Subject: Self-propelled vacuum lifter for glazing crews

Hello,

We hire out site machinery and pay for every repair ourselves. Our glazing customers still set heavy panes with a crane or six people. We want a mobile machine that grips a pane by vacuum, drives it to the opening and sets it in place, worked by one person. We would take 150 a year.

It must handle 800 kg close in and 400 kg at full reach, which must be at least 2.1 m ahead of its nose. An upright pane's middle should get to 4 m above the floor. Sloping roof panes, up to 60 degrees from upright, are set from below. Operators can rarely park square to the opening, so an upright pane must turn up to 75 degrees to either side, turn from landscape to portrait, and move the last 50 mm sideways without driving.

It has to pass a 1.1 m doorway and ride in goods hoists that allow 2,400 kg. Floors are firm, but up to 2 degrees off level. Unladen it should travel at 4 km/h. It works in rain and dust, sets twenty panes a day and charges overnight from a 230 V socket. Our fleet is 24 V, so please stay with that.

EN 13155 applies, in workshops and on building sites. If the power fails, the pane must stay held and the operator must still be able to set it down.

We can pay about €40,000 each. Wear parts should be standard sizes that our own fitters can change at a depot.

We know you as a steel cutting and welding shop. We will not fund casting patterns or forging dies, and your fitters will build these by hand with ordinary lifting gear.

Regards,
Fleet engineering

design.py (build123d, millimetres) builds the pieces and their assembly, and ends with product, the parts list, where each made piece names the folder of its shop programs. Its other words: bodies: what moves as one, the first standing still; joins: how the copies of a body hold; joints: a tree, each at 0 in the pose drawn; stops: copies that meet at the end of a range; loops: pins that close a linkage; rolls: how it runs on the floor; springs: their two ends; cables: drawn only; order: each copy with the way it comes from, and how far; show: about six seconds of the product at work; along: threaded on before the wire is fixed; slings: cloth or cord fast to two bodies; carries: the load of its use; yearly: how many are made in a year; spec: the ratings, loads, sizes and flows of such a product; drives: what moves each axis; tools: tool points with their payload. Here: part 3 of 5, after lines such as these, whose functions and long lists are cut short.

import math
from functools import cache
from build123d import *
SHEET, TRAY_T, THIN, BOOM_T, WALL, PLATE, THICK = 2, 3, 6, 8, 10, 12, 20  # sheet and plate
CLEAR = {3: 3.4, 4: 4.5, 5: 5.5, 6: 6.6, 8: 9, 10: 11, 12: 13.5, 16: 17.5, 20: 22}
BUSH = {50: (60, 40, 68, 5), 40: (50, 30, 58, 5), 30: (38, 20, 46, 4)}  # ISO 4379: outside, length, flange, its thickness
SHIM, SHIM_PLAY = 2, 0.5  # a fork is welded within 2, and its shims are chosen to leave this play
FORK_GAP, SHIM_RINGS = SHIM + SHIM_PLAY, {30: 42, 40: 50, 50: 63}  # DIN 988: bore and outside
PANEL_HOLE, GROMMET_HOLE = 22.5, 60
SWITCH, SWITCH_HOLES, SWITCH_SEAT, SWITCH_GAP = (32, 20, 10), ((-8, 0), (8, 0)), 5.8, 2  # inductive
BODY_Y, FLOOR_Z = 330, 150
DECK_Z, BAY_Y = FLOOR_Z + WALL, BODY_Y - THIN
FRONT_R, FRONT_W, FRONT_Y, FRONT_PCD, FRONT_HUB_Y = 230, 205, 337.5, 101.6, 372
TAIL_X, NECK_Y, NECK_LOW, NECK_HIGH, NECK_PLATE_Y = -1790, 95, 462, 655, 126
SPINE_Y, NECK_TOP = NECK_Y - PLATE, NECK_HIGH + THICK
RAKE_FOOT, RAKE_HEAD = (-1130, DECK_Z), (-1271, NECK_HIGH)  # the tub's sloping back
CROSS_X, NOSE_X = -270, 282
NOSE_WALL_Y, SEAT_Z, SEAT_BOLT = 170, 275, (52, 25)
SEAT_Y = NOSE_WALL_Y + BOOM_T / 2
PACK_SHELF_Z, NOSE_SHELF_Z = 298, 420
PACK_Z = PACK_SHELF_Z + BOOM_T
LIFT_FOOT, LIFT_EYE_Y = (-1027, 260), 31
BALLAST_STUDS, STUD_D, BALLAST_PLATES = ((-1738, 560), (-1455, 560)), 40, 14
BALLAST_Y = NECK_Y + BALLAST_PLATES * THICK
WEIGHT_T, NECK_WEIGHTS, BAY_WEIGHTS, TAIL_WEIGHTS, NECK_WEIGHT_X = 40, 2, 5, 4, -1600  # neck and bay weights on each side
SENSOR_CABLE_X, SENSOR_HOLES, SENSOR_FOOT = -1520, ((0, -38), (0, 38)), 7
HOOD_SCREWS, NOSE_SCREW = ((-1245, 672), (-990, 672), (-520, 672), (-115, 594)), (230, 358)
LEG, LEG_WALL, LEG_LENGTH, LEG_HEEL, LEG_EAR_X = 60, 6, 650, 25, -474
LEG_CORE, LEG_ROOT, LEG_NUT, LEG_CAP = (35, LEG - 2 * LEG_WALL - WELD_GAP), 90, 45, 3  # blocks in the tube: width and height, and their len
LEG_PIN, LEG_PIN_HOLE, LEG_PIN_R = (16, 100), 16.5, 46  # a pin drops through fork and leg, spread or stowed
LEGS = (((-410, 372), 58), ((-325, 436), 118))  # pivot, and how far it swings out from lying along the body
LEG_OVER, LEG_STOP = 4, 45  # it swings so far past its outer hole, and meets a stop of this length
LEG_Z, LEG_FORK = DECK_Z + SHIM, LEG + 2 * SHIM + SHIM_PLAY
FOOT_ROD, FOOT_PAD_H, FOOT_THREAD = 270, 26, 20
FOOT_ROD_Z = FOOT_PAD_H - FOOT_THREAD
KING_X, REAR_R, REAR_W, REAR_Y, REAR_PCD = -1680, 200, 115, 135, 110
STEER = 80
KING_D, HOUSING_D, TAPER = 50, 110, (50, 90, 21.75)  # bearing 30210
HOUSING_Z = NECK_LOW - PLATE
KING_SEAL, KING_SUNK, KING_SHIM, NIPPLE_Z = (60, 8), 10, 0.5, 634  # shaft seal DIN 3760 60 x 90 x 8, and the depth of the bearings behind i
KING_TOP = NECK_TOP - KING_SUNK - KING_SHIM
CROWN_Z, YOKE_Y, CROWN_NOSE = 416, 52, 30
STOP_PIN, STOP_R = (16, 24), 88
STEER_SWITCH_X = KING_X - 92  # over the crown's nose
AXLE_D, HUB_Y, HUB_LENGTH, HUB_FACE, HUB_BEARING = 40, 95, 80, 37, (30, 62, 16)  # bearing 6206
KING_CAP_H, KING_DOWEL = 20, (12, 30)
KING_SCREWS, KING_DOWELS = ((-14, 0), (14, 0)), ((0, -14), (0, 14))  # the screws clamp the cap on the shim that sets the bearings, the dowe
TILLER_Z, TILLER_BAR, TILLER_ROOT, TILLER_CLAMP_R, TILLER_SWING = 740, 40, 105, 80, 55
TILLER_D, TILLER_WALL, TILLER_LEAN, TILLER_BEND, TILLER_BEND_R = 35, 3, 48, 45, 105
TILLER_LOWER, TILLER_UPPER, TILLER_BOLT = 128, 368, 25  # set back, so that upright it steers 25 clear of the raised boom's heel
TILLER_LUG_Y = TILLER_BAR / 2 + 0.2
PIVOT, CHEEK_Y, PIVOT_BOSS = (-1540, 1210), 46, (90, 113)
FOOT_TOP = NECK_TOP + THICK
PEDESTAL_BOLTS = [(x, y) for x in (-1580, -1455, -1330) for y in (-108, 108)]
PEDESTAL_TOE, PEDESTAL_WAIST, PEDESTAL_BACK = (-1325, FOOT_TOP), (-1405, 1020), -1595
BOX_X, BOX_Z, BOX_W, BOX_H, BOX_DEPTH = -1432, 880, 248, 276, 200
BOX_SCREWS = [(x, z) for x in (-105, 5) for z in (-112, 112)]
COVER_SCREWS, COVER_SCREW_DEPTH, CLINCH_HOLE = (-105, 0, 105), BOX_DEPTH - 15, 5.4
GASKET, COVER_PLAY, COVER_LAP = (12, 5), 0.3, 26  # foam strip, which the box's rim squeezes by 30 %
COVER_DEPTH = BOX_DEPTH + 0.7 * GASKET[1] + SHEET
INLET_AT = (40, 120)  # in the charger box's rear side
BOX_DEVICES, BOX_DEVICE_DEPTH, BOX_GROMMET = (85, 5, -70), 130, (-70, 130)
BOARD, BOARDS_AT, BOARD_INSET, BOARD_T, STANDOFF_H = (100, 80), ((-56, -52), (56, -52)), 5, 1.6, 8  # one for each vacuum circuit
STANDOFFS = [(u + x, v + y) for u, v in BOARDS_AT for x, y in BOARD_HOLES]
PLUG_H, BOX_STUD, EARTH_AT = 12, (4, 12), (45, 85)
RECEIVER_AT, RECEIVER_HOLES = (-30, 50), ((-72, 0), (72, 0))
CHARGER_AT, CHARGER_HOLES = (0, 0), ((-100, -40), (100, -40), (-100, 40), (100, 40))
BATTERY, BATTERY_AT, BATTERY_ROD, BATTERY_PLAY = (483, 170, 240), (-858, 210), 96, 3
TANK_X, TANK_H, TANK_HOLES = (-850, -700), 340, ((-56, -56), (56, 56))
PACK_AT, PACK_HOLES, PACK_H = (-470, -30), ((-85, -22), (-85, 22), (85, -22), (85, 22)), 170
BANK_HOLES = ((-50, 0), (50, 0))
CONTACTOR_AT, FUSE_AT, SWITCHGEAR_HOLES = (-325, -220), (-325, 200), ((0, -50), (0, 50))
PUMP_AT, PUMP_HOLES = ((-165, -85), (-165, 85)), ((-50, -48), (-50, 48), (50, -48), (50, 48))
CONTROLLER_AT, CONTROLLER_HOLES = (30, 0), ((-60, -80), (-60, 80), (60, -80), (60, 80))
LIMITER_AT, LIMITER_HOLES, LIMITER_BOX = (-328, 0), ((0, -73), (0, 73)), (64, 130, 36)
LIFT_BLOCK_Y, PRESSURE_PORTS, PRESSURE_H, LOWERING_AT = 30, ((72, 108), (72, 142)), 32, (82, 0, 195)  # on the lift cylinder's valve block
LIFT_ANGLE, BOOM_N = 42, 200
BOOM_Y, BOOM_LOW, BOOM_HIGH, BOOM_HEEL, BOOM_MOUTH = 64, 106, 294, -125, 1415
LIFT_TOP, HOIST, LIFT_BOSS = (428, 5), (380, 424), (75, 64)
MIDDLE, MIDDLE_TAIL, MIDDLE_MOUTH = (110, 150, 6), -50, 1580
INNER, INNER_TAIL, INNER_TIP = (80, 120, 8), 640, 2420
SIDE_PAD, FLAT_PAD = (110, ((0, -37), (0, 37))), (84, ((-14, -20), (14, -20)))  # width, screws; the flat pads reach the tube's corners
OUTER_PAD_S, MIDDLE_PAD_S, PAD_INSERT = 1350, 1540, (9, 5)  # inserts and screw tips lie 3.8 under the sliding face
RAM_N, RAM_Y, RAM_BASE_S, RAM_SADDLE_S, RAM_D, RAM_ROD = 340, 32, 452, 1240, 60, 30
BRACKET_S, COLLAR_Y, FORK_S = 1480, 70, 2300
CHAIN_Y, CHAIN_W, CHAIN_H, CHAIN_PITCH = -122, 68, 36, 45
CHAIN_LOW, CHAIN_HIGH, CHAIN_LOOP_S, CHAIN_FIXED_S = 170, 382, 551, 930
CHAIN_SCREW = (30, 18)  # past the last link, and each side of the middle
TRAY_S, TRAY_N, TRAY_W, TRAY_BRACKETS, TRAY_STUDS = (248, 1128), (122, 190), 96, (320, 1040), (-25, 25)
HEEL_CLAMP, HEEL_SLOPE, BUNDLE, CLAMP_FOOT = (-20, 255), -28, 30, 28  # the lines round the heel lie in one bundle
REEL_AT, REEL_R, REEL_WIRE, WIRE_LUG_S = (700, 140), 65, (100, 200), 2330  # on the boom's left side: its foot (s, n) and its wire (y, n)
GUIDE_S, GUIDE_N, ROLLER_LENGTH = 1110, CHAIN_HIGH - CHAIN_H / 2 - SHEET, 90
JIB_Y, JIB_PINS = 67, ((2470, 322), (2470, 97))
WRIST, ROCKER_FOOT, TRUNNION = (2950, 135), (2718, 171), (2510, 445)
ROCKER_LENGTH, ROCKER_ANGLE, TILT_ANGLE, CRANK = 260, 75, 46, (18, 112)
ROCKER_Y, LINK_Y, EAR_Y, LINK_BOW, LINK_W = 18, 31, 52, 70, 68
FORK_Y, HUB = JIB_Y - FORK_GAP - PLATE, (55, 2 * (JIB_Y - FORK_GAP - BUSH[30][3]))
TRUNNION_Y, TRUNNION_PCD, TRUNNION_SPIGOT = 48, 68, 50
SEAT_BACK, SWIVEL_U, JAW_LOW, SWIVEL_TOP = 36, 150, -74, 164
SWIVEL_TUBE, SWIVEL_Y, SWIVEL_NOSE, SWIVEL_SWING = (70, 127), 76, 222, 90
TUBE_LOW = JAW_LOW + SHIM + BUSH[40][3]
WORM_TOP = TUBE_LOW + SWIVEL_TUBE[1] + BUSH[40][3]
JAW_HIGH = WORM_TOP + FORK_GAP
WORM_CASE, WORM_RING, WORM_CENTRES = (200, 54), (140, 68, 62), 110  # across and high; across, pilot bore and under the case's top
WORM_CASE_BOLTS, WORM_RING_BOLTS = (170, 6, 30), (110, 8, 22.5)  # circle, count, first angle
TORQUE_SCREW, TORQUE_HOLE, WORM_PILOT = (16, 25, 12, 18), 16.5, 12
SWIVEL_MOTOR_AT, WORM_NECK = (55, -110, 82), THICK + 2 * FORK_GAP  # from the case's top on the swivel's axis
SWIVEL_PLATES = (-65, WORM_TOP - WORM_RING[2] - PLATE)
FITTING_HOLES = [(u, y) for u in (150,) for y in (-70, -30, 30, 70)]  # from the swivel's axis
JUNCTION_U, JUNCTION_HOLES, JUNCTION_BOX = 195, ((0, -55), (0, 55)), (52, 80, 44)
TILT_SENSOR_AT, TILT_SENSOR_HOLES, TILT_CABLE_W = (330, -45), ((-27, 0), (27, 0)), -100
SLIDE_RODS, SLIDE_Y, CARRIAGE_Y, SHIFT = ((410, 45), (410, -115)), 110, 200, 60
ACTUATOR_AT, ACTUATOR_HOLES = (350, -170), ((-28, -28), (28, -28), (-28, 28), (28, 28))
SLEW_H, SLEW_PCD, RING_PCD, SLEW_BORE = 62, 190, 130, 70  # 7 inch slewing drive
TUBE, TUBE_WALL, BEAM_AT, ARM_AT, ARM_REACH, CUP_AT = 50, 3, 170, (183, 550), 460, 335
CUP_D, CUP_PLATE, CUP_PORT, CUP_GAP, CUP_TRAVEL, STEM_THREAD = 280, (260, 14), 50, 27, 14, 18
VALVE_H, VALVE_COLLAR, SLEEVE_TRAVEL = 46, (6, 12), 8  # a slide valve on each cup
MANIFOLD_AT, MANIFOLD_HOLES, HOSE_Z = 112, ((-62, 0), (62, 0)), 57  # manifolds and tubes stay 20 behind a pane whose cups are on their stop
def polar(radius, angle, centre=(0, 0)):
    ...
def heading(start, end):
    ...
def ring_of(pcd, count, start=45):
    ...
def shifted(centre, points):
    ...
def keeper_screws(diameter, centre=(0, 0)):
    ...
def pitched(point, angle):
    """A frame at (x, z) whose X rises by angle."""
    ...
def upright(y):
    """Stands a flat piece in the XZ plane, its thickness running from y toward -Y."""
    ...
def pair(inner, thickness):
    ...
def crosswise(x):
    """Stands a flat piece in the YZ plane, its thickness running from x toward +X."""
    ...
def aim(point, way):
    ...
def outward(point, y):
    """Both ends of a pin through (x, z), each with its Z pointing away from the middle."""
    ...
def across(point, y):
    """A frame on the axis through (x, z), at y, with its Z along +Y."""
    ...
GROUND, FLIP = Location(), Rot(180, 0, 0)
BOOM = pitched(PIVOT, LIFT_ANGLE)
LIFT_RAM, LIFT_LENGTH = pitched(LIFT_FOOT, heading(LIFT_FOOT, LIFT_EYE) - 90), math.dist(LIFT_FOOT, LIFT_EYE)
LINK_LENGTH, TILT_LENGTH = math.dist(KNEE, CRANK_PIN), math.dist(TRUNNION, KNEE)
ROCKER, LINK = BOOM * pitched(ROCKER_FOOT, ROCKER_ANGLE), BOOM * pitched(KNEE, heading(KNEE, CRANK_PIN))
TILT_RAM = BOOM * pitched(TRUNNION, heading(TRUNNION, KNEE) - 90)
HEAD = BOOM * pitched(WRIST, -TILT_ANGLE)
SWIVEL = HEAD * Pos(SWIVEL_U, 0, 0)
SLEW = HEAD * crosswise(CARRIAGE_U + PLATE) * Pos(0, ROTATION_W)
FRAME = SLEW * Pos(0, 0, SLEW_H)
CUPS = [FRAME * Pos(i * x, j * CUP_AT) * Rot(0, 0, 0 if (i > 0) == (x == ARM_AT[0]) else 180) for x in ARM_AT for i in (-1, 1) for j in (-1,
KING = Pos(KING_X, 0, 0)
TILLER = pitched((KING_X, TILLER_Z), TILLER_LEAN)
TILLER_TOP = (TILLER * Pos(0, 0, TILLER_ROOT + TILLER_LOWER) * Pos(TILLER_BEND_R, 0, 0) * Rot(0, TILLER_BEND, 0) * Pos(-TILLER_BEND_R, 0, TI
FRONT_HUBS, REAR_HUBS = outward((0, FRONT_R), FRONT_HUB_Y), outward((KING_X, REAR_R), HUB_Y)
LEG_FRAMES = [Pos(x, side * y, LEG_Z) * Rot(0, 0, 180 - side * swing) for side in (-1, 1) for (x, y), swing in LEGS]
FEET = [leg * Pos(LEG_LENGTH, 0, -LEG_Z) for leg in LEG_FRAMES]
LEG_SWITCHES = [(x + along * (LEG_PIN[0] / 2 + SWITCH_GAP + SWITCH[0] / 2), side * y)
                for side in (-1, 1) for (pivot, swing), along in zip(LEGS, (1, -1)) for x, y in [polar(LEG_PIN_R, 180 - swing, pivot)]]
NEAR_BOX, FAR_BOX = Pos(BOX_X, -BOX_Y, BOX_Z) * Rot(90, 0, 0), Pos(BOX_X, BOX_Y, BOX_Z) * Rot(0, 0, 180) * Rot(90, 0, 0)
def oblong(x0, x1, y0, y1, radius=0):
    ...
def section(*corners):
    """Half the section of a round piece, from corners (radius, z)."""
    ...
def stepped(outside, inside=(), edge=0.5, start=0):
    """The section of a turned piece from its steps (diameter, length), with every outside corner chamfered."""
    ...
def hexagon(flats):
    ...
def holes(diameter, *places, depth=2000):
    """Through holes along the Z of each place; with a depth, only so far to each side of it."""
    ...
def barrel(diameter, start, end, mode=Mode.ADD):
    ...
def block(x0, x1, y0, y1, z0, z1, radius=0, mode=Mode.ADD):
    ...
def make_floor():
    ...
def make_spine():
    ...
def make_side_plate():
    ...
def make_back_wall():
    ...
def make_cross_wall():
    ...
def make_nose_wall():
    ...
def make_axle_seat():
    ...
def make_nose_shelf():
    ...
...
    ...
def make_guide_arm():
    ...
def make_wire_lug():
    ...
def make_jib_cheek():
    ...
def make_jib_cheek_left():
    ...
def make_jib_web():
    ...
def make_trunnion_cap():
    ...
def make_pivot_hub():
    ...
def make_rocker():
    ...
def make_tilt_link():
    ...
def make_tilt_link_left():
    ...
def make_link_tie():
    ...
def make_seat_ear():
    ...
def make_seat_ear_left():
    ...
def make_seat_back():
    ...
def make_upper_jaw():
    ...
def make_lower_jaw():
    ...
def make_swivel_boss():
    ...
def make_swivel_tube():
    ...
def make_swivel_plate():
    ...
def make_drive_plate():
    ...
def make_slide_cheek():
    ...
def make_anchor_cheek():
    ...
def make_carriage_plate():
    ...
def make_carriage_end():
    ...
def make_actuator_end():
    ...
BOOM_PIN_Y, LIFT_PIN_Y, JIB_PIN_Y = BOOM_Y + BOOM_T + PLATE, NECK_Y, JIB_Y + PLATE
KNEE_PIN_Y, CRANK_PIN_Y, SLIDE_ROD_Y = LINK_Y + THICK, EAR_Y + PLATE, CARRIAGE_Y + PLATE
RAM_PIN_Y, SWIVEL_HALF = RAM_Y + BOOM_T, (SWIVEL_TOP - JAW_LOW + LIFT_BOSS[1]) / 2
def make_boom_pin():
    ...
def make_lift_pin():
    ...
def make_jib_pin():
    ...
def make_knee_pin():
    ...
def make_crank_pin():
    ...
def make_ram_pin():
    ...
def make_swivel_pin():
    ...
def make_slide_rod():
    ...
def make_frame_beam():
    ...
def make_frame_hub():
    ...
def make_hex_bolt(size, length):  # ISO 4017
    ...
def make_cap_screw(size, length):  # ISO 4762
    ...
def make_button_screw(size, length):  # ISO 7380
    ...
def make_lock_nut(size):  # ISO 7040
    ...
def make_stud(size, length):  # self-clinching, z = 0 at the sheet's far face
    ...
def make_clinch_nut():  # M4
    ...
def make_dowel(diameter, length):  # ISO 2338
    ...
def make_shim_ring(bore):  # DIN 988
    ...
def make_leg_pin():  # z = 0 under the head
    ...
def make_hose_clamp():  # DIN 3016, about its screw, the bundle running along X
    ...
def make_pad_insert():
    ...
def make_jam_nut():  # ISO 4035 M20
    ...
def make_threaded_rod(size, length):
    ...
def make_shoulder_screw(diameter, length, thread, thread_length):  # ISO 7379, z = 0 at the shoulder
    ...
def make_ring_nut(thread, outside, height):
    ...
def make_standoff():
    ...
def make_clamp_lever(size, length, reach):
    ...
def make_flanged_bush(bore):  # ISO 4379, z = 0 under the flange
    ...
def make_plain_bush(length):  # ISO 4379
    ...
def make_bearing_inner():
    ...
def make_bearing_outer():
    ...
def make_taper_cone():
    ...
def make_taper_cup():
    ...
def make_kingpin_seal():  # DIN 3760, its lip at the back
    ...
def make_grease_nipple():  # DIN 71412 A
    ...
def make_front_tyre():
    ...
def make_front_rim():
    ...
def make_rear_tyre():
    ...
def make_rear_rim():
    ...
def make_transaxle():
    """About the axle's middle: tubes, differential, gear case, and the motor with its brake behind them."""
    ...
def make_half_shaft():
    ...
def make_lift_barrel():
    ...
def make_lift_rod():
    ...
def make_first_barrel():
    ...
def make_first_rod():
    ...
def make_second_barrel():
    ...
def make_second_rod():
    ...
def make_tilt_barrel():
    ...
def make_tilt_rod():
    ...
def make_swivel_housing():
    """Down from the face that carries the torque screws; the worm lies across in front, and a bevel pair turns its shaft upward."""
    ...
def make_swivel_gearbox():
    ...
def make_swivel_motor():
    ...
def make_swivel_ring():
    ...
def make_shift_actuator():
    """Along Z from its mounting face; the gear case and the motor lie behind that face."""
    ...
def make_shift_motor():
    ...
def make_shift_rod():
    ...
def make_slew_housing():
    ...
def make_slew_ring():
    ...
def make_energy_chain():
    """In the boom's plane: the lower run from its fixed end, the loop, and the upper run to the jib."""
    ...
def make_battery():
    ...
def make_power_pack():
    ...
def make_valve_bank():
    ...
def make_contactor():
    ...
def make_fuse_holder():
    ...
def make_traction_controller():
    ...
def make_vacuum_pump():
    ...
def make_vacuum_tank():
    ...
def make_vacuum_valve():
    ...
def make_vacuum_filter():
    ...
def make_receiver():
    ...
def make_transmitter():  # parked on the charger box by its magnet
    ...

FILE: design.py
def make_charger():
    with BuildPart() as part:
        block(-108, 108, -52, 52, 0, 4, 4)
        block(-90, 90, -52, 52, 4, 66, 4)
        with Locations((0, 0, 66)):
            with GridLocations(16, 1, 10, 1):
                Box(9, 110, 20, mode=Mode.SUBTRACT)
        holes(CLEAR[4], *CHARGER_HOLES)
    return part.part


def make_load_sensor():
    """Two saddles on top of the rear axle, and the gauged bridge between them."""
    with BuildPart() as part:
        for _, y in SENSOR_HOLES:
            block(-12, 12, y - 10, y + 10, -3, SENSOR_FOOT, 3)
        block(-12, 12, -29, 29, 2, SENSOR_FOOT)
        block(-12, 12, -22, 22, SENSOR_FOOT, 22, 4)
        barrel(AXLE_D, (0, -YOKE_Y, -AXLE_D / 2), (0, YOKE_Y, -AXLE_D / 2), Mode.SUBTRACT)
        holes(CLEAR[6], *SENSOR_HOLES)
    return part.part


def make_load_limiter():
    length, width, height = LIMITER_BOX
    with BuildPart() as part:
        block(-12, 12, -81, 81, 0, 4, 3)
        block(-length / 2, length / 2, -width / 2, width / 2, 0, height, 5)
        holes(CLEAR[5], *LIMITER_HOLES)
    return part.part


def make_pressure_sensor():
    with BuildPart() as part:
        extrude(hexagon(19), 8)
        revolve(stepped([(10, 8), (18, PRESSURE_H)], start=-8))
    return part.part


def make_boom_reel():
    """On its foot; the wire leaves along X."""
    nozzle = (REEL_WIRE[0] + CHAIN_Y, REEL_WIRE[1] - REEL_AT[1])
    with BuildPart() as part:
        block(-22, 22, -34, 34, 0, 20, 3)
        barrel(2 * REEL_R, (0, -32, REEL_R + 5), (0, 32, REEL_R + 5))
        barrel(14, (40, *nozzle), (REEL_R + 20, *nozzle))
        holes(6, *[(0, y) for y in TRAY_STUDS], depth=12)
    return part.part


def make_tilt_sensor():
    with BuildPart() as part:
        block(-34, 34, -9, 9, 0, 4, 3)
        block(-19, 19, -20, 20, 0, 18, 4)
        holes(CLEAR[5], *TILT_SENSOR_HOLES)
    return part.part


def make_switch():
    length, width, height = SWITCH
    with BuildPart() as part:
        block(-length / 2, length / 2, -width / 2, width / 2, 0, height, 2)
        with Locations(*[(*p, height) for p in SWITCH_HOLES]):
            CounterBoreHole(CLEAR[4] / 2, 4, height - SWITCH_SEAT)
    return part.part


def make_junction_box():
    length, width, height = JUNCTION_BOX
    with BuildPart() as part:
        block(-10, 10, -64, 64, 0, 4, 3)
        block(-length / 2, length / 2, -width / 2, width / 2, 0, height, 5)
        holes(CLEAR[5], *JUNCTION_HOLES)
    return part.part


def panel_device(*front):
    """A device for a 22.5 hole: its contact block and M22 neck below z = 0, the corners of its head above."""
    with BuildPart() as part:
        revolve(section((0, -45), (10, -45), (10, -14), (11, -14), (11, 0), *front))
    return part.part


def make_stop_button():
    return panel_device((15, 0), (15, 12), (9, 12), (9, 24), (20, 28), (20, 42, 10), (0, 42))


def make_key_switch():
    return panel_device((15, 0), (15, 8, 2), (0, 8))


def make_antenna():
    return panel_device((14, 0), (14, 8), (6, 12), (3.5, 70, 3), (0, 70))


def make_alarm():
    return panel_device((15, 0), (15, 14, 6), (0, 14))


def make_lowering_knob():
    return panel_device((15, 0), (15, 5), (5, 5), (5, 16), (16, 20), (16, 28, 4), (0, 28))


def make_isolator():
    """Its body lies under the panel, and its M22 neck stands through."""
    with BuildPart() as part:
        block(-28, 28, -28, 28, -44, -SHEET, 8)
        revolve(section((0, -SHEET), (11, -SHEET), (11, 12), (6, 12), (6, 18), (0, 18)))
        block(-4, 4, -10, 10, 18, 40, 3)
        for y in (-14, 14):
            barrel(12, (0, y, -44), (0, y, -60))
    return part.part


def make_grommet():
    bore, seat = GROMMET_HOLE / 2 - 4, GROMMET_HOLE / 2
    with BuildPart() as part:
        revolve(section((bore, -3, 1), (seat + 4, -3, 1), (seat + 4, 0), (seat, 0), (seat, SHEET), (seat + 1.5, SHEET), (seat - 1, SHEET + 4), (bore, SHEET + 4, 1)))
    return part.part


def make_tiller_head():
    grips = Pos(-28, 0, 25) * Rot(0, -14, 0) * Plane.YZ.location
    with BuildPart() as part:
        extrude(grips * oblong(-170, 170, 0, 150, 60), 13, both=True)
        extrude(grips * oblong(-144, 144, 26, 124, 34), 14, both=True, mode=Mode.SUBTRACT)
        fillet([e for e in part.edges() if abs((grips.inverse() * Pos(e @ 0.5)).position.Z) > 12], 9)
        loft([Pos(x, 0, z) * oblong(-a, a, -b, b, 20) for x, z, a, b in ((0, 0, 27, 28), (-14, 70, 44, 52), (-18, 165, 42, 58))])
        barrel(50, (0, 0, -50), (0, 0, 1))
        barrel(44, (-45, -85, 105), (-45, 85, 105))  # throttle butterflies
        barrel(TILLER_D + 0.2, (0, 0, -50), (0, 0, 0), Mode.SUBTRACT)
        for side in (-1, 1):
            block(-12, 12, side * 23 - 2, side * 23 + 2, -TILLER_BOLT - 12, -TILLER_BOLT + 12)
        holes(8.5, across((0, -TILLER_BOLT), 0))
    return part.part


def make_belly_button():
    with BuildPart() as part:
        block(-48, 22, -54, 54, 0, 48, 18)
        fillet(part.edges().group_by(Axis.Z)[-1], 16)
    return part.part


# ================================================================ where the copies lie
def on(frame, places, z=None):
    """Places within a frame: locations, or (x, y) points at the height z."""
    return [frame * (p if z is None else Pos(*p, z)) for p in places]


TUBE_AXIS = BOOM * Pos(0, 0, BOOM_N)
OUTER_FLAT, OUTER_SIDE = (on(TUBE_AXIS, pad_places(MIDDLE, OUTER_PAD_S, turns)) for turns in ((0, 180), (90, 270)))
MIDDLE_FLAT, MIDDLE_SIDE = (on(TUBE_AXIS, pad_places(INNER, MIDDLE_PAD_S, turns)) for turns in ((0, 180), (90, 270)))
FIRST_RAM, SECOND_RAM = (BOOM * Pos(0, side * RAM_Y, 0) * pitched((0, RAM_N), -90) for side in (-1, 1))
ROLLER = BOOM * outward((BRACKET_S + THICK / 2, RAM_N), COLLAR_Y)[0]
TRAY = BOOM * Pos(0, CHAIN_Y, TRAY_N[0])
SHELF_TOP = CHAIN_LOW - CHAIN_H / 2
SWIVEL_DRIVE = SWIVEL * Pos(0, 0, WORM_TOP)
ACTUATOR = HEAD * across(ACTUATOR_AT, -CARRIAGE_Y - PLATE)
FILTERS = [SWIVEL * Pos(FITTING_HOLES[0][0], side * 50, SWIVEL_PLATES[0]) * FLIP for side in (-1, 1)]
JUNCTION = SWIVEL * Pos(JUNCTION_U, 0, SWIVEL_PLATES[0]) * FLIP
MANIFOLDS = [FRAME * Pos(0, side * MANIFOLD_AT, PLATE) for side in (1, -1)]
CUP_Z = TUBE + CUP_GAP
CUP_VALVES = [cup * Pos(CUP_PORT, 0, CUP_Z) * FLIP for cup in CUPS]
ELBOWS = [valve * Pos(0, 0, VALVE_H) * Rot(0, 0, 90 if (k // 2 in (1, 2)) == (k % 2 == 1) else -90) for k, valve in enumerate(CUP_VALVES)]
BATTERIES = [Pos(BATTERY_AT[0], side * BATTERY_AT[1], DECK_Z) for side in (-1, 1)]
TANKS, PUMPS = [Pos(x, 0, DECK_Z) for x in TANK_X], [Pos(*at, NOSE_SHELF_Z + THIN) for at in PUMP_AT]
PACK, CONTACTOR, FUSE, LIMITER = (Pos(*at, PACK_Z) for at in (PACK_AT, CONTACTOR_AT, FUSE_AT, LIMITER_AT))
CONTROLLER = Pos(*CONTROLLER_AT, NOSE_SHELF_Z + THIN)
DEVICES = [box * Pos(hand * u, BOX_H / 2, BOX_DEVICE_DEPTH) * Rot(-90, 0, 0) for box, hand in ((NEAR_BOX, 1), (FAR_BOX, -1)) for u in BOX_DEVICES]
DEVICES.append(FAR_BOX * crosswise(BOX_W / 2) * Pos(*INLET_AT))
BOX_SIDES = [box * crosswise(x) for box in (NEAR_BOX, FAR_BOX) for x in (-BOX_W / 2, BOX_W / 2 - SHEET)]
COVERS = [box * Pos(0, 0, COVER_DEPTH) * FLIP for box in (NEAR_BOX, FAR_BOX)]
GROMMETS = [box * Pos(hand * BOX_GROMMET[0], -BOX_H / 2, BOX_GROMMET[1]) * Rot(-90, 0, 0) for box, hand in ((NEAR_BOX, 1), (FAR_BOX, -1))]
SENSOR = KING * Pos(0, 0, REAR_R + AXLE_D / 2)
KING_ENDS = [KING * Pos(0, 0, HOUSING_Z), KING * Pos(0, 0, NECK_TOP) * FLIP]
NECK_WALL = pitched((-1318, DECK_Z), 10.5) * crosswise(0)
STOP_ANGLE = STEER + math.degrees(math.asin((CROWN_NOSE + STOP_PIN[0]) / 2 / STOP_R))
STOP_PINS = on(KING, [polar(STOP_R, 180 + side * STOP_ANGLE) for side in (-1, 1)], HOUSING_Z - STOP_PIN[1])
BOX_STUDS = [*on(NEAR_BOX, shifted(RECEIVER_AT, RECEIVER_HOLES), 0), *on(FAR_BOX, shifted(CHARGER_AT, CHARGER_HOLES), 0)]
COVER_FIXINGS = [box * aim((side * (BOX_W / 2 + COVER_PLAY + SHEET), v, COVER_SCREW_DEPTH), (side, 0, 0)) for box in (NEAR_BOX, FAR_BOX) for side in (-1, 1) for v in COVER_SCREWS]
CHAIN_ENDS = [[BOOM * Pos(s + CHAIN_SCREW[0], CHAIN_Y + side * CHAIN_SCREW[1], n - CHAIN_H / 2 + 3) for side in (-1, 1)] for s, n in ((CHAIN_FIXED_S, CHAIN_LOW), (FORK_S, CHAIN_HIGH))]
TRAY_FIXINGS = [TRAY * Pos(s, y, TRAY_T) * FLIP for s in TRAY_BRACKETS for y in TRAY_STUDS]
LEG_TOP = DECK_Z + LEG_FORK + WALL
LEG_PINS = [leg * Pos(LEG_PIN_R, 0, LEG_TOP - LEG_Z) for leg in LEG_FRAMES]
SWITCHES = [Pos(*at, FLOOR_Z) * FLIP for at in LEG_SWITCHES] + [Pos(STEER_SWITCH_X, 0, HOUSING_Z) * FLIP]
PRESSURE_SENSORS = [LIFT_RAM * across(port, LIFT_BLOCK_Y) for port in PRESSURE_PORTS]
REEL = BOOM * Pos(REEL_AT[0], -CHAIN_Y, REEL_AT[1])
TILT_SENSOR = HEAD * across(TILT_SENSOR_AT, SLIDE_Y + THICK)
HOSE_CLAMP = BOOM * pitched(HEEL_CLAMP, HEEL_SLOPE) * upright(-BOOM_Y - BOOM_T) * Pos(0, -CLAMP_FOOT)


def leg_stops(side):
    """The rear leg's heel meets a stop on the body's side, and the front leg's flank one on the ear's front edge."""
    ((rear_x, _), rear), ((front_x, front_y), front) = [(pivot, math.radians(swing + LEG_OVER)) for pivot, swing in LEGS]
    x = rear_x - LEG / 2 * math.tan(rear / 2)
    y = front_y + (LEG / 2 - (CROSS_X - PLATE - front_x) * math.sin(front)) / math.cos(front)
    return [Pos(x - LEG_STOP / 2, 0, DECK_Z) * pair(BODY_Y, PLATE)[side > 0], Pos(0, side * (y - LEG_STOP / 2), DECK_Z) * crosswise(CROSS_X - PLATE)]


def ear_plates(z, thickness):
    return [Pos(0, 0, z), Pos(0, 0, z + thickness) * FLIP]


# Each pivot pin's middle, with its Z toward the keeper, and half the width of its fork, by the pin's size.
PINS_50 = [(BOOM * across((0, 0), 0), BOOM_PIN_Y)]
PINS_40 = [(across(LIFT_FOOT, 0), LIFT_PIN_Y), (BOOM * across(LIFT_TOP, 0), LIFT_PIN_Y), (SWIVEL * Pos(0, 0, SWIVEL_TOP - SWIVEL_HALF) * FLIP, SWIVEL_HALF)]
PINS_30 = [*[(BOOM * across(point, 0), JIB_PIN_Y) for point in (*JIB_PINS, ROCKER_FOOT, WRIST)], (LINK * across((0, 0), 0), KNEE_PIN_Y), (HEAD * across(CRANK, 0), CRANK_PIN_Y)]


def middles(pins):
    return [at for at, _ in pins]


def keeper_places(pins):
    return [at * Pos(0, 0, half) for at, half in pins]


def keeper_fixings(diameter, pins):
    return [at for place in keeper_places(pins) for at in on(place, keeper_screws(diameter), THIN)]


def cap_places(pins):
    return [at * FLIP * Pos(0, 0, half + FORK_GAP) for at, half in pins]


# Each cap's place, with its Z pointing away from what it holds.
PIN_CAPS = cap_places(PINS_40 + PINS_30[:4])  # 1 to 7
BALLAST_CAPS = [at for stud in BALLAST_STUDS for at in outward(stud, BALLAST_Y)]  # 8 to 11
SMALL_CAPS = [*[hub * Pos(0, 0, HUB_LENGTH) for hub in REAR_HUBS], *on(FIRST_RAM, outward((0, RAM_BASE_S), RAM_PIN_Y)),  # 1 to 4
              *cap_places(PINS_30[4:]), *[HEAD * at for rod in SLIDE_RODS for at in outward(rod, SLIDE_ROD_Y)]]  # 5 to 10
LARGE_CAPS = cap_places(PINS_50)


def copies(piece, places):
    return [place * piece for place in places]


if __name__ == "__main__":
    assembly = Compound(children=[
        Pos(0, 0, FLOOR_Z) * make_floor(),  # Floor-1
        *copies(make_spine(), pair(SPINE_Y, PLATE)),  # Spine
        *copies(make_side_plate(), pair(BAY_Y, THIN)),  # Side plate

        *copies(make_back_wall(), [pitched(RAKE_FOOT, heading(RAKE_FOOT, RAKE_HEAD) - 90) * crosswise(0) * Pos(y, 0) for y in (-BAY_Y, NECK_Y)]),  # Back wall
        crosswise(CROSS_X - WALL) * make_cross_wall(),  # Cross wall-1
        *copies(make_nose_wall(), pair(NOSE_WALL_Y, BOOM_T)),  # Nose wall
        *copies(make_axle_seat(), [Pos(0, side * SEAT_Y, SEAT_Z) for side in (-1, 1)]),  # Axle seat
        Pos(0, 0, NOSE_SHELF_Z) * make_nose_shelf(),  # Nose shelf-1
        Pos(0, 0, PACK_SHELF_Z) * make_pack_shelf(),  # Pack shelf-1
        Pos(NOSE_X, 0, 0) * Rot(0, 0, 180) * crosswise(0) * make_bumper(),  # Bumper-1
        Pos(0, 0, HOUSING_Z) * make_neck_bottom(),  # Neck bottom-1
        Pos(0, 0, NECK_HIGH) * make_neck_top(),  # Neck top-1
        crosswise(TAIL_X) * make_tail_plate(),  # Tail plate-1
        NECK_WALL * make_neck_wall(),  # Neck wall-1
        Pos(KING_X, 0, HOUSING_Z) * make_kingpin_housing(),  # Kingpin housing-1
        aim((KING_X - HOUSING_D / 2, 0, NIPPLE_Z), (-1, 0, 0)) * make_grease_nipple(),  # Grease nipple-1
        *copies(make_stop_pin(), STOP_PINS),  # Stop pin
        *copies(make_lift_boss(), [outward(LIFT_FOOT, LIFT_EYE_Y)[0], BOOM * outward(LIFT_TOP, LIFT_EYE_Y)[0]]),  # Lift boss
        *copies(make_keeper_boss(), [at * Pos(0, 0, -LIFT_BOSS[1]) for at in keeper_places(PINS_40)]),  # Keeper boss
        *copies(make_ballast_stud(), [at for stud in BALLAST_STUDS for at in outward(stud, SPINE_Y)]),  # Ballast stud
        *copies(make_ballast_plate(), [at for k in range(BALLAST_PLATES) for at in pair(NECK_Y + k * THICK, THICK)]),  # Ballast plate
        *copies(make_neck_weight(), [at for k in range(NECK_WEIGHTS) for at in pair(SPINE_Y - (k + 1) * WEIGHT_T, WEIGHT_T)]),  # Neck weight
        *copies(make_bay_weight(), [at for k in range(BAY_WEIGHTS) for at in pair(NECK_Y + k * WEIGHT_T, WEIGHT_T)]),  # Bay weight
        *copies(make_tail_weight(), [Pos(0, 0, NECK_LOW + k * WEIGHT_T) for k in range(TAIL_WEIGHTS)]),  # Tail weight
        upright(0) * make_hood_top(),  # Hood top-1
        upright(BODY_Y + SHEET) * make_hood_side(),  # Hood side-1
        upright(-BODY_Y - SHEET) * make_hood_side_right(),  # Hood side right-1
        *copies(make_button_screw(6, 10), [*[at for p in HOOD_SCREWS for at in outward(p, BODY_Y + SHEET)], *[aim((NOSE_X + SHEET, side * NOSE_SCREW[0], NOSE_SCREW[1]), (1, 0, 0)) for side in (-1, 1)]]),  # Hood screw

        *copies(make_leg_bracket(), ear_plates(LEG_TOP - WALL, WALL)),  # Leg bracket
        *copies(make_leg_stop(), leg_stops(-1) + leg_stops(1)),  # Leg stop
        *copies(make_leg_shim(), ear_plates(DECK_Z, SHIM) + ear_plates(LEG_TOP - WALL - SHIM, SHIM)),  # Leg shim
        *copies(make_leg_rib(), [Pos(0, y, LEG_TOP - WALL) for y in (-BAY_Y, NECK_Y)]),  # Leg rib
        *copies(make_leg_root(), [leg * Pos(0, 0, LEG / 2) for leg in LEG_FRAMES]),  # Leg root
        *copies(make_leg(), [leg * Pos(0, 0, LEG / 2) for leg in LEG_FRAMES]),  # Leg
        *copies(make_leg_nut(), [leg * Pos(LEG_LENGTH, 0, LEG / 2) for leg in LEG_FRAMES]),  # Leg nut
        *copies(make_leg_cap(), [leg * Pos(0, 0, LEG / 2) * crosswise(LEG_LENGTH + LEG / 2 - LEG_CAP) for leg in LEG_FRAMES]),  # Leg cap
        *copies(make_hex_bolt(20, 120), [leg * Pos(0, 0, LEG_TOP - LEG_Z) for leg in LEG_FRAMES]),  # Leg bolt
        *copies(make_lock_nut(20), [leg * Pos(0, 0, FLOOR_Z - LEG_Z) * FLIP for leg in LEG_FRAMES]),  # Lock nut M20
        *copies(make_leg_pin(), LEG_PINS),  # Leg pin
        *copies(make_switch(), SWITCHES[:4]),  # Leg switch
        SWITCHES[4] * make_switch(),  # Steering switch-1
        *copies(make_cap_screw(4, 12), [at for switch in SWITCHES for at in on(switch, SWITCH_HOLES, SWITCH_SEAT)]),  # Switch screw
        *copies(make_threaded_rod(20, FOOT_ROD), [foot * Pos(0, 0, FOOT_ROD_Z + FOOT_ROD) for foot in FEET]),  # Foot rod
        *copies(make_foot_pad(), FEET),  # Foot pad
        *copies(make_foot_knob(), [foot * Pos(0, 0, FOOT_ROD_Z + FOOT_ROD - PLATE) for foot in FEET]),  # Foot knob
        *copies(make_jam_nut(), [foot * Pos(0, 0, z) for z in (FOOT_PAD_H, FOOT_ROD_Z + FOOT_ROD - PLATE - 10) for foot in FEET]),  # Jam nut

        Pos(0, 0, FRONT_R) * make_transaxle(),  # Transaxle-1
        *copies(make_hex_bolt(12, 25), [Pos(i * SEAT_BOLT[0], side * SEAT_Y + j * SEAT_BOLT[1], SEAT_Z - 13) * FLIP for side in (-1, 1) for i in (-1, 1) for j in (-1, 1)]),  # Axle bolt
        *copies(make_half_shaft(), FRONT_HUBS),  # Half shaft
        *copies(make_front_rim(), outward((0, FRONT_R), FRONT_Y)),  # Front rim
        *copies(make_front_tyre(), outward((0, FRONT_R), FRONT_Y)),  # Front tyre
        *copies(make_hex_bolt(12, 20), [at for hub in FRONT_HUBS for at in on(hub, ring_of(FRONT_PCD, 4), 5)] + [at for hub in REAR_HUBS for at in on(hub, ring_of(REAR_PCD, 4), HUB_FACE + 5)]),  # Wheel bolt

        *copies(make_taper_cup(), [end * Pos(0, 0, KING_SUNK) for end in KING_ENDS]),  # Kingpin bearing cup
        *copies(make_taper_cone(), [end * Pos(0, 0, KING_SUNK) for end in KING_ENDS]),  # Kingpin bearing cone
        *copies(make_kingpin_seal(), KING_ENDS),  # Kingpin seal
        KING * Pos(0, 0, HOUSING_Z) * make_kingpin(),  # Kingpin-1
        KING * Pos(0, 0, KING_TOP) * make_kingpin_shim(),  # Kingpin shim-1
        KING * Pos(0, 0, CROWN_Z) * make_yoke_crown(),  # Yoke crown-1
        *copies(make_yoke_cheek(), on(KING, pair(YOKE_Y, PLATE))),  # Yoke cheek
        across((KING_X, REAR_R), 0) * make_rear_axle(),  # Rear axle-1
        SENSOR * make_load_sensor(),  # Load sensor-1
        *copies(make_rear_hub(), REAR_HUBS),  # Rear hub
        *copies(make_hub_spacer(), [hub * Pos(0, 0, HUB_BEARING[2]) for hub in REAR_HUBS]),  # Hub spacer
        *copies(make_bearing_inner(), [hub * Pos(0, 0, z) for hub in REAR_HUBS for z in (0, HUB_LENGTH - HUB_BEARING[2])]),  # Hub bearing inner
        *copies(make_bearing_outer(), [hub * Pos(0, 0, z) for hub in REAR_HUBS for z in (0, HUB_LENGTH - HUB_BEARING[2])]),  # Hub bearing outer
        *copies(make_rear_rim(), outward((KING_X, REAR_R), REAR_Y)),  # Rear rim
        *copies(make_rear_tyre(), outward((KING_X, REAR_R), REAR_Y)),  # Rear tyre
        KING * Pos(0, 0, NECK_TOP) * make_steering_cap(),  # Steering cap-1
        *copies(make_cap_screw(10, 50), on(KING, KING_SCREWS, NECK_TOP + KING_CAP_H)),  # Kingpin screw
        *copies(make_dowel(*KING_DOWEL), on(KING, KING_DOWELS, KING_TOP - KING_DOWEL[1] / 2)),  # Kingpin dowel
        *copies(make_tiller_lug(), on(KING * Pos(0, 0, TILLER_Z), pair(TILLER_LUG_Y, WALL))),  # Tiller lug
        TILLER * make_tiller_root(),  # Tiller root-1
        TILLER * Pos(0, 0, TILLER_ROOT) * make_tiller_tube(),  # Tiller tube-1
        TILLER * outward((0, 0), TILLER_LUG_Y + WALL)[0] * make_hex_bolt(12, 80),  # Tiller pivot-1
        *copies(make_lock_nut(12), [TILLER * outward((0, 0), TILLER_LUG_Y + WALL)[1], HEAD * across(ACTUATOR_AT, SLIDE_Y + THICK)]),  # Lock nut M12
        TILLER * outward((0, TILLER_CLAMP_R), TILLER_LUG_Y + WALL)[0] * make_clamp_lever(10, 30, 100),  # Tiller clamp-1
        TILLER_TOP * make_tiller_head(),  # Tiller head-1
        TILLER_TOP * Pos(0, 0, 165) * make_belly_button(),  # Belly button-1
        TILLER_TOP * outward((0, -TILLER_BOLT), 25)[0] * make_hex_bolt(8, 60),  # Tiller head bolt-1
        *copies(make_lock_nut(8), [*[battery * Pos(0, y, BATTERY[2] + THIN) for battery in BATTERIES for y in (-BATTERY_ROD, BATTERY_ROD)], TILLER_TOP * outward((0, -TILLER_BOLT), 25)[1]]),  # Lock nut M8

        *copies(make_battery_stop(), [battery * Rot(0, 0, turn) * Pos(BATTERY[0] / 2, 0) for battery in BATTERIES for turn in (0, 180)]),  # Battery stop
        *copies(make_battery(), BATTERIES),  # Battery
        *copies(make_battery_bar(), [battery * Pos(0, 0, BATTERY[2]) for battery in BATTERIES]),  # Battery bar
        *copies(make_threaded_rod(8, 270), [battery * Pos(0, y, 270 - WALL) for battery in BATTERIES for y in (-BATTERY_ROD, BATTERY_ROD)]),  # Battery rod
        PACK * make_power_pack(),  # Power pack-1
        PACK * Pos(0, 0, PACK_H) * make_valve_bank(),  # Valve bank-1
        *copies(make_cap_screw(8, 16), [*on(PACK, PACK_HOLES, 8), *[at for tank in TANKS for at in on(tank, TANK_HOLES, THIN)]]),  # Foot screw M8
        *copies(make_cap_screw(8, 25), on(PACK, BANK_HOLES, PACK_H + 10)),  # Unit screw M8
        CONTACTOR * make_contactor(),  # Contactor-1
        FUSE * make_fuse_holder(),  # Main fuse-1
        CONTROLLER * make_traction_controller(),  # Traction controller-1
        LIMITER * make_load_limiter(),  # Load limiter-1
        *copies(make_cap_screw(6, 16), [*on(CONTACTOR, SWITCHGEAR_HOLES, 4), *on(FUSE, SWITCHGEAR_HOLES, 4), *on(CONTROLLER, CONTROLLER_HOLES, 8), *on(SENSOR, SENSOR_HOLES, SENSOR_FOOT), *[REEL * Pos(0, y, -THIN) * FLIP for y in TRAY_STUDS]]),  # Foot screw M6
        *copies(make_vacuum_pump(), PUMPS),  # Vacuum pump
        *copies(make_vacuum_tank(), TANKS),  # Vacuum tank
        *copies(make_vacuum_valve(), [tank * Pos(0, 0, TANK_H) for tank in TANKS]),  # Vacuum valve
        *copies(make_cap_screw(5, 12), [*[at for pump in PUMPS for at in on(pump, PUMP_HOLES, 6)], *[at for f in FILTERS for at in on(f, [(0, -20), (0, 20)], 4)], *on(JUNCTION, JUNCTION_HOLES, 4), *[at for m in MANIFOLDS for at in on(m, MANIFOLD_HOLES, 5)], *on(LIMITER, LIMITER_HOLES, 4), *on(TILT_SENSOR, TILT_SENSOR_HOLES, 4)]),  # Foot screw M5

        Pos(0, 0, NECK_TOP) * make_pedestal_foot(),  # Pedestal foot-1
        *copies(make_pedestal_cheek(), pair(CHEEK_Y, PLATE)),  # Pedestal cheek
        *copies(make_pedestal_web(), [Pos(0, 0, FOOT_TOP) * crosswise(PEDESTAL_BACK + WALL), pitched((PEDESTAL_TOE[0] - 2 * WALL, FOOT_TOP), heading(PEDESTAL_TOE, PEDESTAL_WAIST) - 90) * crosswise(0)]),  # Pedestal web
        across(PIVOT, 0) * make_pivot_boss(),  # Pivot boss-1
        *copies(make_flanged_bush(50), outward(PIVOT, PIVOT_BOSS[1] / 2)),  # Bush 50
        *copies(make_hex_bolt(16, 40), on(GROUND, PEDESTAL_BOLTS, FOOT_TOP)),  # Pedestal bolt
        NEAR_BOX * make_control_box(),  # Control box-1
        FAR_BOX * make_charger_box(),  # Charger box-1
        *copies(make_box_side(), BOX_SIDES[:3]),  # Box side
        BOX_SIDES[3] * make_inlet_side(),  # Inlet side-1
        *copies(make_box_cover(), COVERS),  # Box cover
        *copies(make_cover_gasket(), [cover * Pos(0, 0, SHEET) for cover in COVERS]),  # Cover gasket
        COVERS[1] * FLIP * make_transmitter(),  # Transmitter-1
        *copies(make_button_screw(8, 12), [box * Pos(hand * u, v, SHEET) for box, hand in ((NEAR_BOX, 1), (FAR_BOX, -1)) for u, v in BOX_SCREWS]),  # Box screw
        *copies(make_button_screw(4, 8), COVER_FIXINGS),  # Cover screw
        *copies(make_clinch_nut(), [at * Pos(0, 0, -2 * SHEET - COVER_PLAY) * FLIP for at in COVER_FIXINGS]),  # Cover nut
        *copies(make_standoff(), on(NEAR_BOX, STANDOFFS, 0)),  # Standoff
        *copies(make_vacuum_board(), on(NEAR_BOX, BOARDS_AT, STANDOFF_H)),  # Vacuum board
        *copies(make_cap_screw(3, 6), on(NEAR_BOX, STANDOFFS, STANDOFF_H + BOARD_T)),  # Board screw
        NEAR_BOX * Pos(*RECEIVER_AT, SHEET) * make_receiver(),  # Receiver-1
        FAR_BOX * Pos(*CHARGER_AT, SHEET) * make_charger(),  # Charger-1
        *copies(make_stud(*BOX_STUD), BOX_STUDS),  # Box stud
        *copies(make_lock_nut(4), [stud * Pos(0, 0, SHEET + 4) for stud in BOX_STUDS]),  # Lock nut M4
        DEVICES[0] * make_stop_button(),  # Stop button-1
        DEVICES[1] * make_key_switch(),  # Key switch-1
        DEVICES[2] * make_alarm(),  # Alarm-1
        DEVICES[3] * make_isolator(),  # Isolator-1
        DEVICES[4] * make_antenna(),  # Antenna-1
        DEVICES[5] * make_lowering_knob(),  # Lowering knob-1
        DEVICES[6] * make_key_switch(),  # Charge socket-1
        *copies(make_ring_nut(22, 30, 6), [at if at is DEVICES[3] else at * Pos(0, 0, -SHEET - 6) for at in DEVICES]),  # Panel nut
        *copies(make_grommet(), GROMMETS),  # Grommet

        LIFT_RAM * make_lift_barrel(),  # Lift barrel-1
        LIFT_RAM * Pos(0, 0, LIFT_LENGTH) * make_lift_rod(),  # Lift rod-1
        *copies(make_pressure_sensor(), PRESSURE_SENSORS),  # Pressure sensor
        *copies(make_lift_pin(), middles(PINS_40[:2])),  # Lift pin
        middles(PINS_50)[0] * make_boom_pin(),  # Boom pin-1
        *copies(make_shim_ring(50), outward(PIVOT, BOOM_Y - SHIM)),  # Shim ring 50
        *copies(make_boom_side(), on(BOOM, pair(BOOM_Y, BOOM_T))),  # Boom side
        *copies(make_boom_chord(), [BOOM * Pos(0, 0, BOOM_LOW + WALL) * FLIP, BOOM * Pos(0, 0, BOOM_HIGH - WALL)]),  # Boom chord
        BOOM * Pos(OUTER_PAD_S, 0, BOOM_LOW) * FLIP * make_mouth_strap(),  # Mouth strap-1
        BOOM * outward((0, 0), BOOM_Y)[0] * make_pivot_collar(),  # Pivot collar-1
        BOOM * outward((0, 0), BOOM_Y)[1] * make_keeper_collar(),  # Keeper collar-1
        BOOM * across(HOIST, 0) * make_hoist_bar(),  # Hoist bar-1
        BOOM * Pos(RAM_BASE_S, 0, RAM_N) * upright(BOOM_T) * make_ram_lug(),  # Ram lug-1
        BOOM * Pos(RAM_SADDLE_S, -RAM_Y, RAM_N) * crosswise(0) * make_ram_saddle(),  # Ram saddle-1
        *copies(make_tray_bracket(), [*[TRAY * Pos(s, 0, -THIN) for s in TRAY_BRACKETS], REEL * FLIP]),  # Tray bracket
        REEL * make_boom_reel(),  # Boom reel-1
        HOSE_CLAMP * make_hose_clamp(),  # Hose clamp-1
        HOSE_CLAMP * Pos(0, 0, 2) * make_button_screw(6, 10),  # Clamp screw-1
        TRAY * make_tray(),  # Tray-1
        BOOM * Pos(0, CHAIN_Y, SHELF_TOP - TRAY_T) * make_chain_shelf(),  # Chain shelf-1
        *copies(make_stud(6, 18), TRAY_FIXINGS),  # Tray stud
        *copies(make_lock_nut(6), [at * Pos(0, 0, TRAY_T + THIN) for at in TRAY_FIXINGS]),  # Lock nut M6
        BOOM * upright(CHAIN_Y) * make_energy_chain(),  # Energy chain-1
        *copies(make_button_screw(5, 12), CHAIN_ENDS[1]),  # Chain screw
        *copies(make_stud(5, 15), [*[at * Pos(0, 0, -3 - TRAY_T) for at in CHAIN_ENDS[0]], FAR_BOX * Pos(*EARTH_AT)]),  # Stud M5
        *copies(make_lock_nut(5), [*CHAIN_ENDS[0], FAR_BOX * Pos(*EARTH_AT, SHEET)]),  # Lock nut M5
        FIRST_RAM * Pos(0, 0, RAM_BASE_S) * make_first_barrel(),  # First barrel-1
        FIRST_RAM * Pos(0, 0, BRACKET_S) * make_first_rod(),  # First rod-1
        FIRST_RAM * across((0, RAM_BASE_S), 0) * make_ram_pin(),  # Ram pin-1
        *copies(make_flat_pad(), OUTER_FLAT + MIDDLE_FLAT),  # Flat pad
        *copies(make_side_pad(), OUTER_SIDE + MIDDLE_SIDE),  # Side pad
        *copies(make_pad_insert(), [at for pads, size in ((OUTER_FLAT + MIDDLE_FLAT, FLAT_PAD), (OUTER_SIDE + MIDDLE_SIDE, SIDE_PAD)) for pad in pads for at in on(pad, size[1], 0)]),  # Pad insert
        *copies(make_button_screw(8, 14), on(OUTER_FLAT[0], FLAT_PAD[1], WALL)),  # Pad screw 14
        *copies(make_button_screw(8, 25), on(OUTER_FLAT[1], FLAT_PAD[1], 2 * WALL)),  # Pad screw 25
        *copies(make_button_screw(8, 12), [at for pad in OUTER_SIDE for at in on(pad, SIDE_PAD[1], BOOM_T)]),  # Pad screw 12
        *copies(make_button_screw(8, 10), [at for pad in MIDDLE_FLAT for at in on(pad, FLAT_PAD[1], MIDDLE[2])]),  # Pad screw 10
        *copies(make_button_screw(8, 16), [at for pad in MIDDLE_SIDE for at in on(pad, SIDE_PAD[1], MIDDLE[2] + THIN)]),  # Pad screw 16
        *copies(make_tail_button(), on(TUBE_AXIS, button_places(MIDDLE, MIDDLE_TAIL) + button_places(INNER, INNER_TAIL))),  # Tail button
        *copies(make_tail_pad(), on(TUBE_AXIS, [tail_pad_place(MIDDLE, MIDDLE_TAIL), tail_pad_place(INNER, INNER_TAIL)])),  # Tail pad

        TUBE_AXIS * make_middle_boom(),  # Middle boom-1
        BOOM * crosswise(BRACKET_S) * make_ram_bracket(),  # Ram bracket-1
        BOOM * crosswise(MIDDLE_MOUTH - WALL) * make_mouth_frame(),  # Mouth frame-1
        *copies(make_collar_cheek(), on(BOOM, pair(MIDDLE[0] / 2, THIN))),  # Collar cheek
        SECOND_RAM * Pos(0, 0, BRACKET_S) * make_second_barrel(),  # Second barrel-1
        SECOND_RAM * Pos(0, 0, FORK_S) * make_second_rod(),  # Second rod-1
        SECOND_RAM * Pos(0, 0, BRACKET_S + THICK) * make_ring_nut(40, 58, 9),  # Ram nut-1
        *copies(make_lock_nut(16), [FIRST_RAM * Pos(0, 0, BRACKET_S + THICK), SECOND_RAM * Pos(0, 0, FORK_S + PLATE)]),  # Lock nut M16
        ROLLER * make_shoulder_screw(12, ROLLER_LENGTH, 10, 16),  # Roller screw-1
        ROLLER * Pos(0, 0, 0.3) * make_guide_roller(),  # Guide roller-1
        TUBE_AXIS * make_inner_boom(),  # Inner boom-1
        BOOM * crosswise(FORK_S) * make_fork_back(),  # Fork back-1
        BOOM * crosswise(INNER_TIP) * make_fork_end(),  # Fork end-1
        *copies(make_fork_cheek(), on(BOOM, pair(FORK_Y, PLATE))),  # Fork cheek
        BOOM * Pos(FORK_S, CHAIN_Y, GUIDE_N - WALL) * make_guide_arm(),  # Guide arm-1
        BOOM * Pos(WIRE_LUG_S, REEL_WIRE[0], REEL_WIRE[1] - THIN / 2) * make_wire_lug(),  # Wire lug-1
        BOOM * Pos(0, CHAIN_Y, GUIDE_N) * make_chain_guide(),  # Chain guide-1

        BOOM * upright(-JIB_Y) * make_jib_cheek(),  # Jib cheek-1
        BOOM * upright(JIB_Y + PLATE) * make_jib_cheek_left(),  # Jib cheek left-1
        BOOM * Pos(0, 0, 118) * make_jib_web(),  # Jib web-1
        *copies(make_jib_pin(), middles(PINS_30[:4])),  # Jib pin
        *copies(make_shim_ring(30), [BOOM * at for point in (*JIB_PINS, ROCKER_FOOT, WRIST) for at in outward(point, JIB_Y - SHIM)]),  # Shim ring 30
        *copies(make_trunnion_cap(), on(BOOM, outward(TRUNNION, JIB_PIN_Y))),  # Trunnion cap
        *copies(make_cap_screw(8, 20), [at for cap_at in on(BOOM, outward(TRUNNION, JIB_PIN_Y)) for at in on(cap_at, ring_of(TRUNNION_PCD, 4, 0), WALL)]),  # Trunnion screw
        TILT_RAM * make_tilt_barrel(),  # Tilt barrel-1
        TILT_RAM * Pos(0, 0, TILT_LENGTH) * make_tilt_rod(),  # Tilt rod-1
        *copies(make_pivot_hub(), [ROCKER * across((0, 0), 0), HEAD * across((0, 0), 0)]),  # Pivot hub
        *copies(make_flanged_bush(30), [*[BOOM * at * FLIP for at in outward(TRUNNION, TRUNNION_Y + BUSH[30][3] + 0.5)], *on(ROCKER, outward((0, 0), HUB[1] / 2)), *on(HEAD, outward((0, 0), HUB[1] / 2)), *[HEAD * at for rod in SLIDE_RODS for at in outward(rod, SLIDE_Y + THICK)]]),  # Bush 30
        *copies(make_rocker(), on(ROCKER, pair(ROCKER_Y, PLATE))),  # Rocker
        *copies(make_plain_bush(PLATE), on(ROCKER, outward((ROCKER_LENGTH, 0), ROCKER_Y))),  # Rocker bush
        LINK * upright(-LINK_Y) * make_tilt_link(),  # Tilt link-1
        LINK * upright(LINK_Y + THICK) * make_tilt_link_left(),  # Tilt link left-1
        LINK * across((LINK_LENGTH / 2, LINK_BOW), 0) * make_link_tie(),  # Link tie-1

        *copies(make_plain_bush(THICK), on(LINK, outward((LINK_LENGTH, 0), LINK_Y))),  # Link bush
        middles(PINS_30)[4] * make_knee_pin(),  # Knee pin-1
        middles(PINS_30)[5] * make_crank_pin(),  # Crank pin-1

        HEAD * upright(-EAR_Y) * make_seat_ear(),  # Seat ear-1
        HEAD * upright(EAR_Y + PLATE) * make_seat_ear_left(),  # Seat ear left-1
        HEAD * crosswise(SEAT_BACK) * make_seat_back(),  # Seat back-1
        SWIVEL * Pos(0, 0, JAW_HIGH) * make_upper_jaw(),  # Upper jaw-1
        SWIVEL * Pos(0, 0, JAW_LOW - THICK) * make_lower_jaw(),  # Lower jaw-1
        SWIVEL * Pos(0, 0, JAW_HIGH) * make_swivel_boss(),  # Swivel boss-1
        middles(PINS_40)[2] * make_swivel_pin(),  # Swivel pin-1
        *copies(make_shim_ring(40), [SWIVEL * Pos(0, 0, w) for w in (JAW_LOW, JAW_HIGH - SHIM)]),  # Shim ring 40
        SWIVEL_DRIVE * make_swivel_housing(),  # Swivel housing-1
        SWIVEL_DRIVE * make_swivel_gearbox(),  # Swivel gearbox-1
        SWIVEL_DRIVE * Pos(*SWIVEL_MOTOR_AT) * make_swivel_motor(),  # Swivel motor-1
        SWIVEL_DRIVE * Pos(0, 0, -WORM_RING[2]) * make_swivel_ring(),  # Swivel ring-1
        *copies(make_shoulder_screw(*TORQUE_SCREW), on(SWIVEL_DRIVE, ring_of(*WORM_CASE_BOLTS), 0)),  # Torque screw
        *copies(make_cap_screw(12, 40), [at * FLIP for at in on(SWIVEL, ring_of(*WORM_RING_BOLTS), SWIVEL_PLATES[1])]),  # Swivel screw
        SWIVEL * Pos(0, 0, TUBE_LOW) * make_swivel_tube(),  # Swivel tube-1
        *copies(make_flanged_bush(40), [SWIVEL * Pos(0, 0, TUBE_LOW) * FLIP, SWIVEL * Pos(0, 0, TUBE_LOW + SWIVEL_TUBE[1])]),  # Bush 40
        SWIVEL * Pos(0, 0, SWIVEL_PLATES[0]) * make_swivel_plate(),  # Swivel plate-1
        SWIVEL * Pos(0, 0, SWIVEL_PLATES[1]) * make_drive_plate(),  # Drive plate-1
        HEAD * upright(-SLIDE_Y) * make_slide_cheek(),  # Slide cheek-1
        HEAD * upright(SLIDE_Y + THICK) * make_anchor_cheek(),  # Anchor cheek-1
        *copies(make_vacuum_filter(), FILTERS),  # Vacuum filter
        JUNCTION * make_junction_box(),  # Junction box-1
        TILT_SENSOR * make_tilt_sensor(),  # Tilt sensor-1
        SLEW * Pos(0, 0, -PLATE) * make_carriage_plate(),  # Carriage plate-1
        HEAD * upright(-CARRIAGE_Y) * make_actuator_end(),  # Actuator end-1
        HEAD * upright(CARRIAGE_Y + PLATE) * make_carriage_end(),  # Carriage end-1
        *copies(make_slide_rod(), [HEAD * across(rod, 0) for rod in SLIDE_RODS]),  # Slide rod
        ACTUATOR * make_shift_actuator(),  # Shift actuator-1
        ACTUATOR * Pos(0, -85, -52) * FLIP * make_shift_motor(),  # Shift motor-1
        HEAD * across(ACTUATOR_AT, SLIDE_Y) * make_shift_rod(),  # Shift rod-1
        *copies(make_cap_screw(6, 25), on(ACTUATOR, ACTUATOR_HOLES, PLATE)),  # Actuator screw
        SLEW * make_slew_housing(),  # Slew housing-1
        FRAME * make_slew_ring(),  # Slew ring-1
        *copies(make_hex_bolt(12, 30), [*[at * FLIP for at in on(SLEW, ring_of(SLEW_PCD, 6, 0), -PLATE)], *on(FRAME, ring_of(RING_PCD, 6, 0), PLATE)]),  # Slew bolt

        FRAME * make_frame_hub(),  # Frame hub-1
        *copies(make_frame_beam(), on(FRAME, [(-ARM_AT[1] - TUBE / 2, j * BEAM_AT) for j in (-1, 1)], TUBE / 2)),  # Frame beam
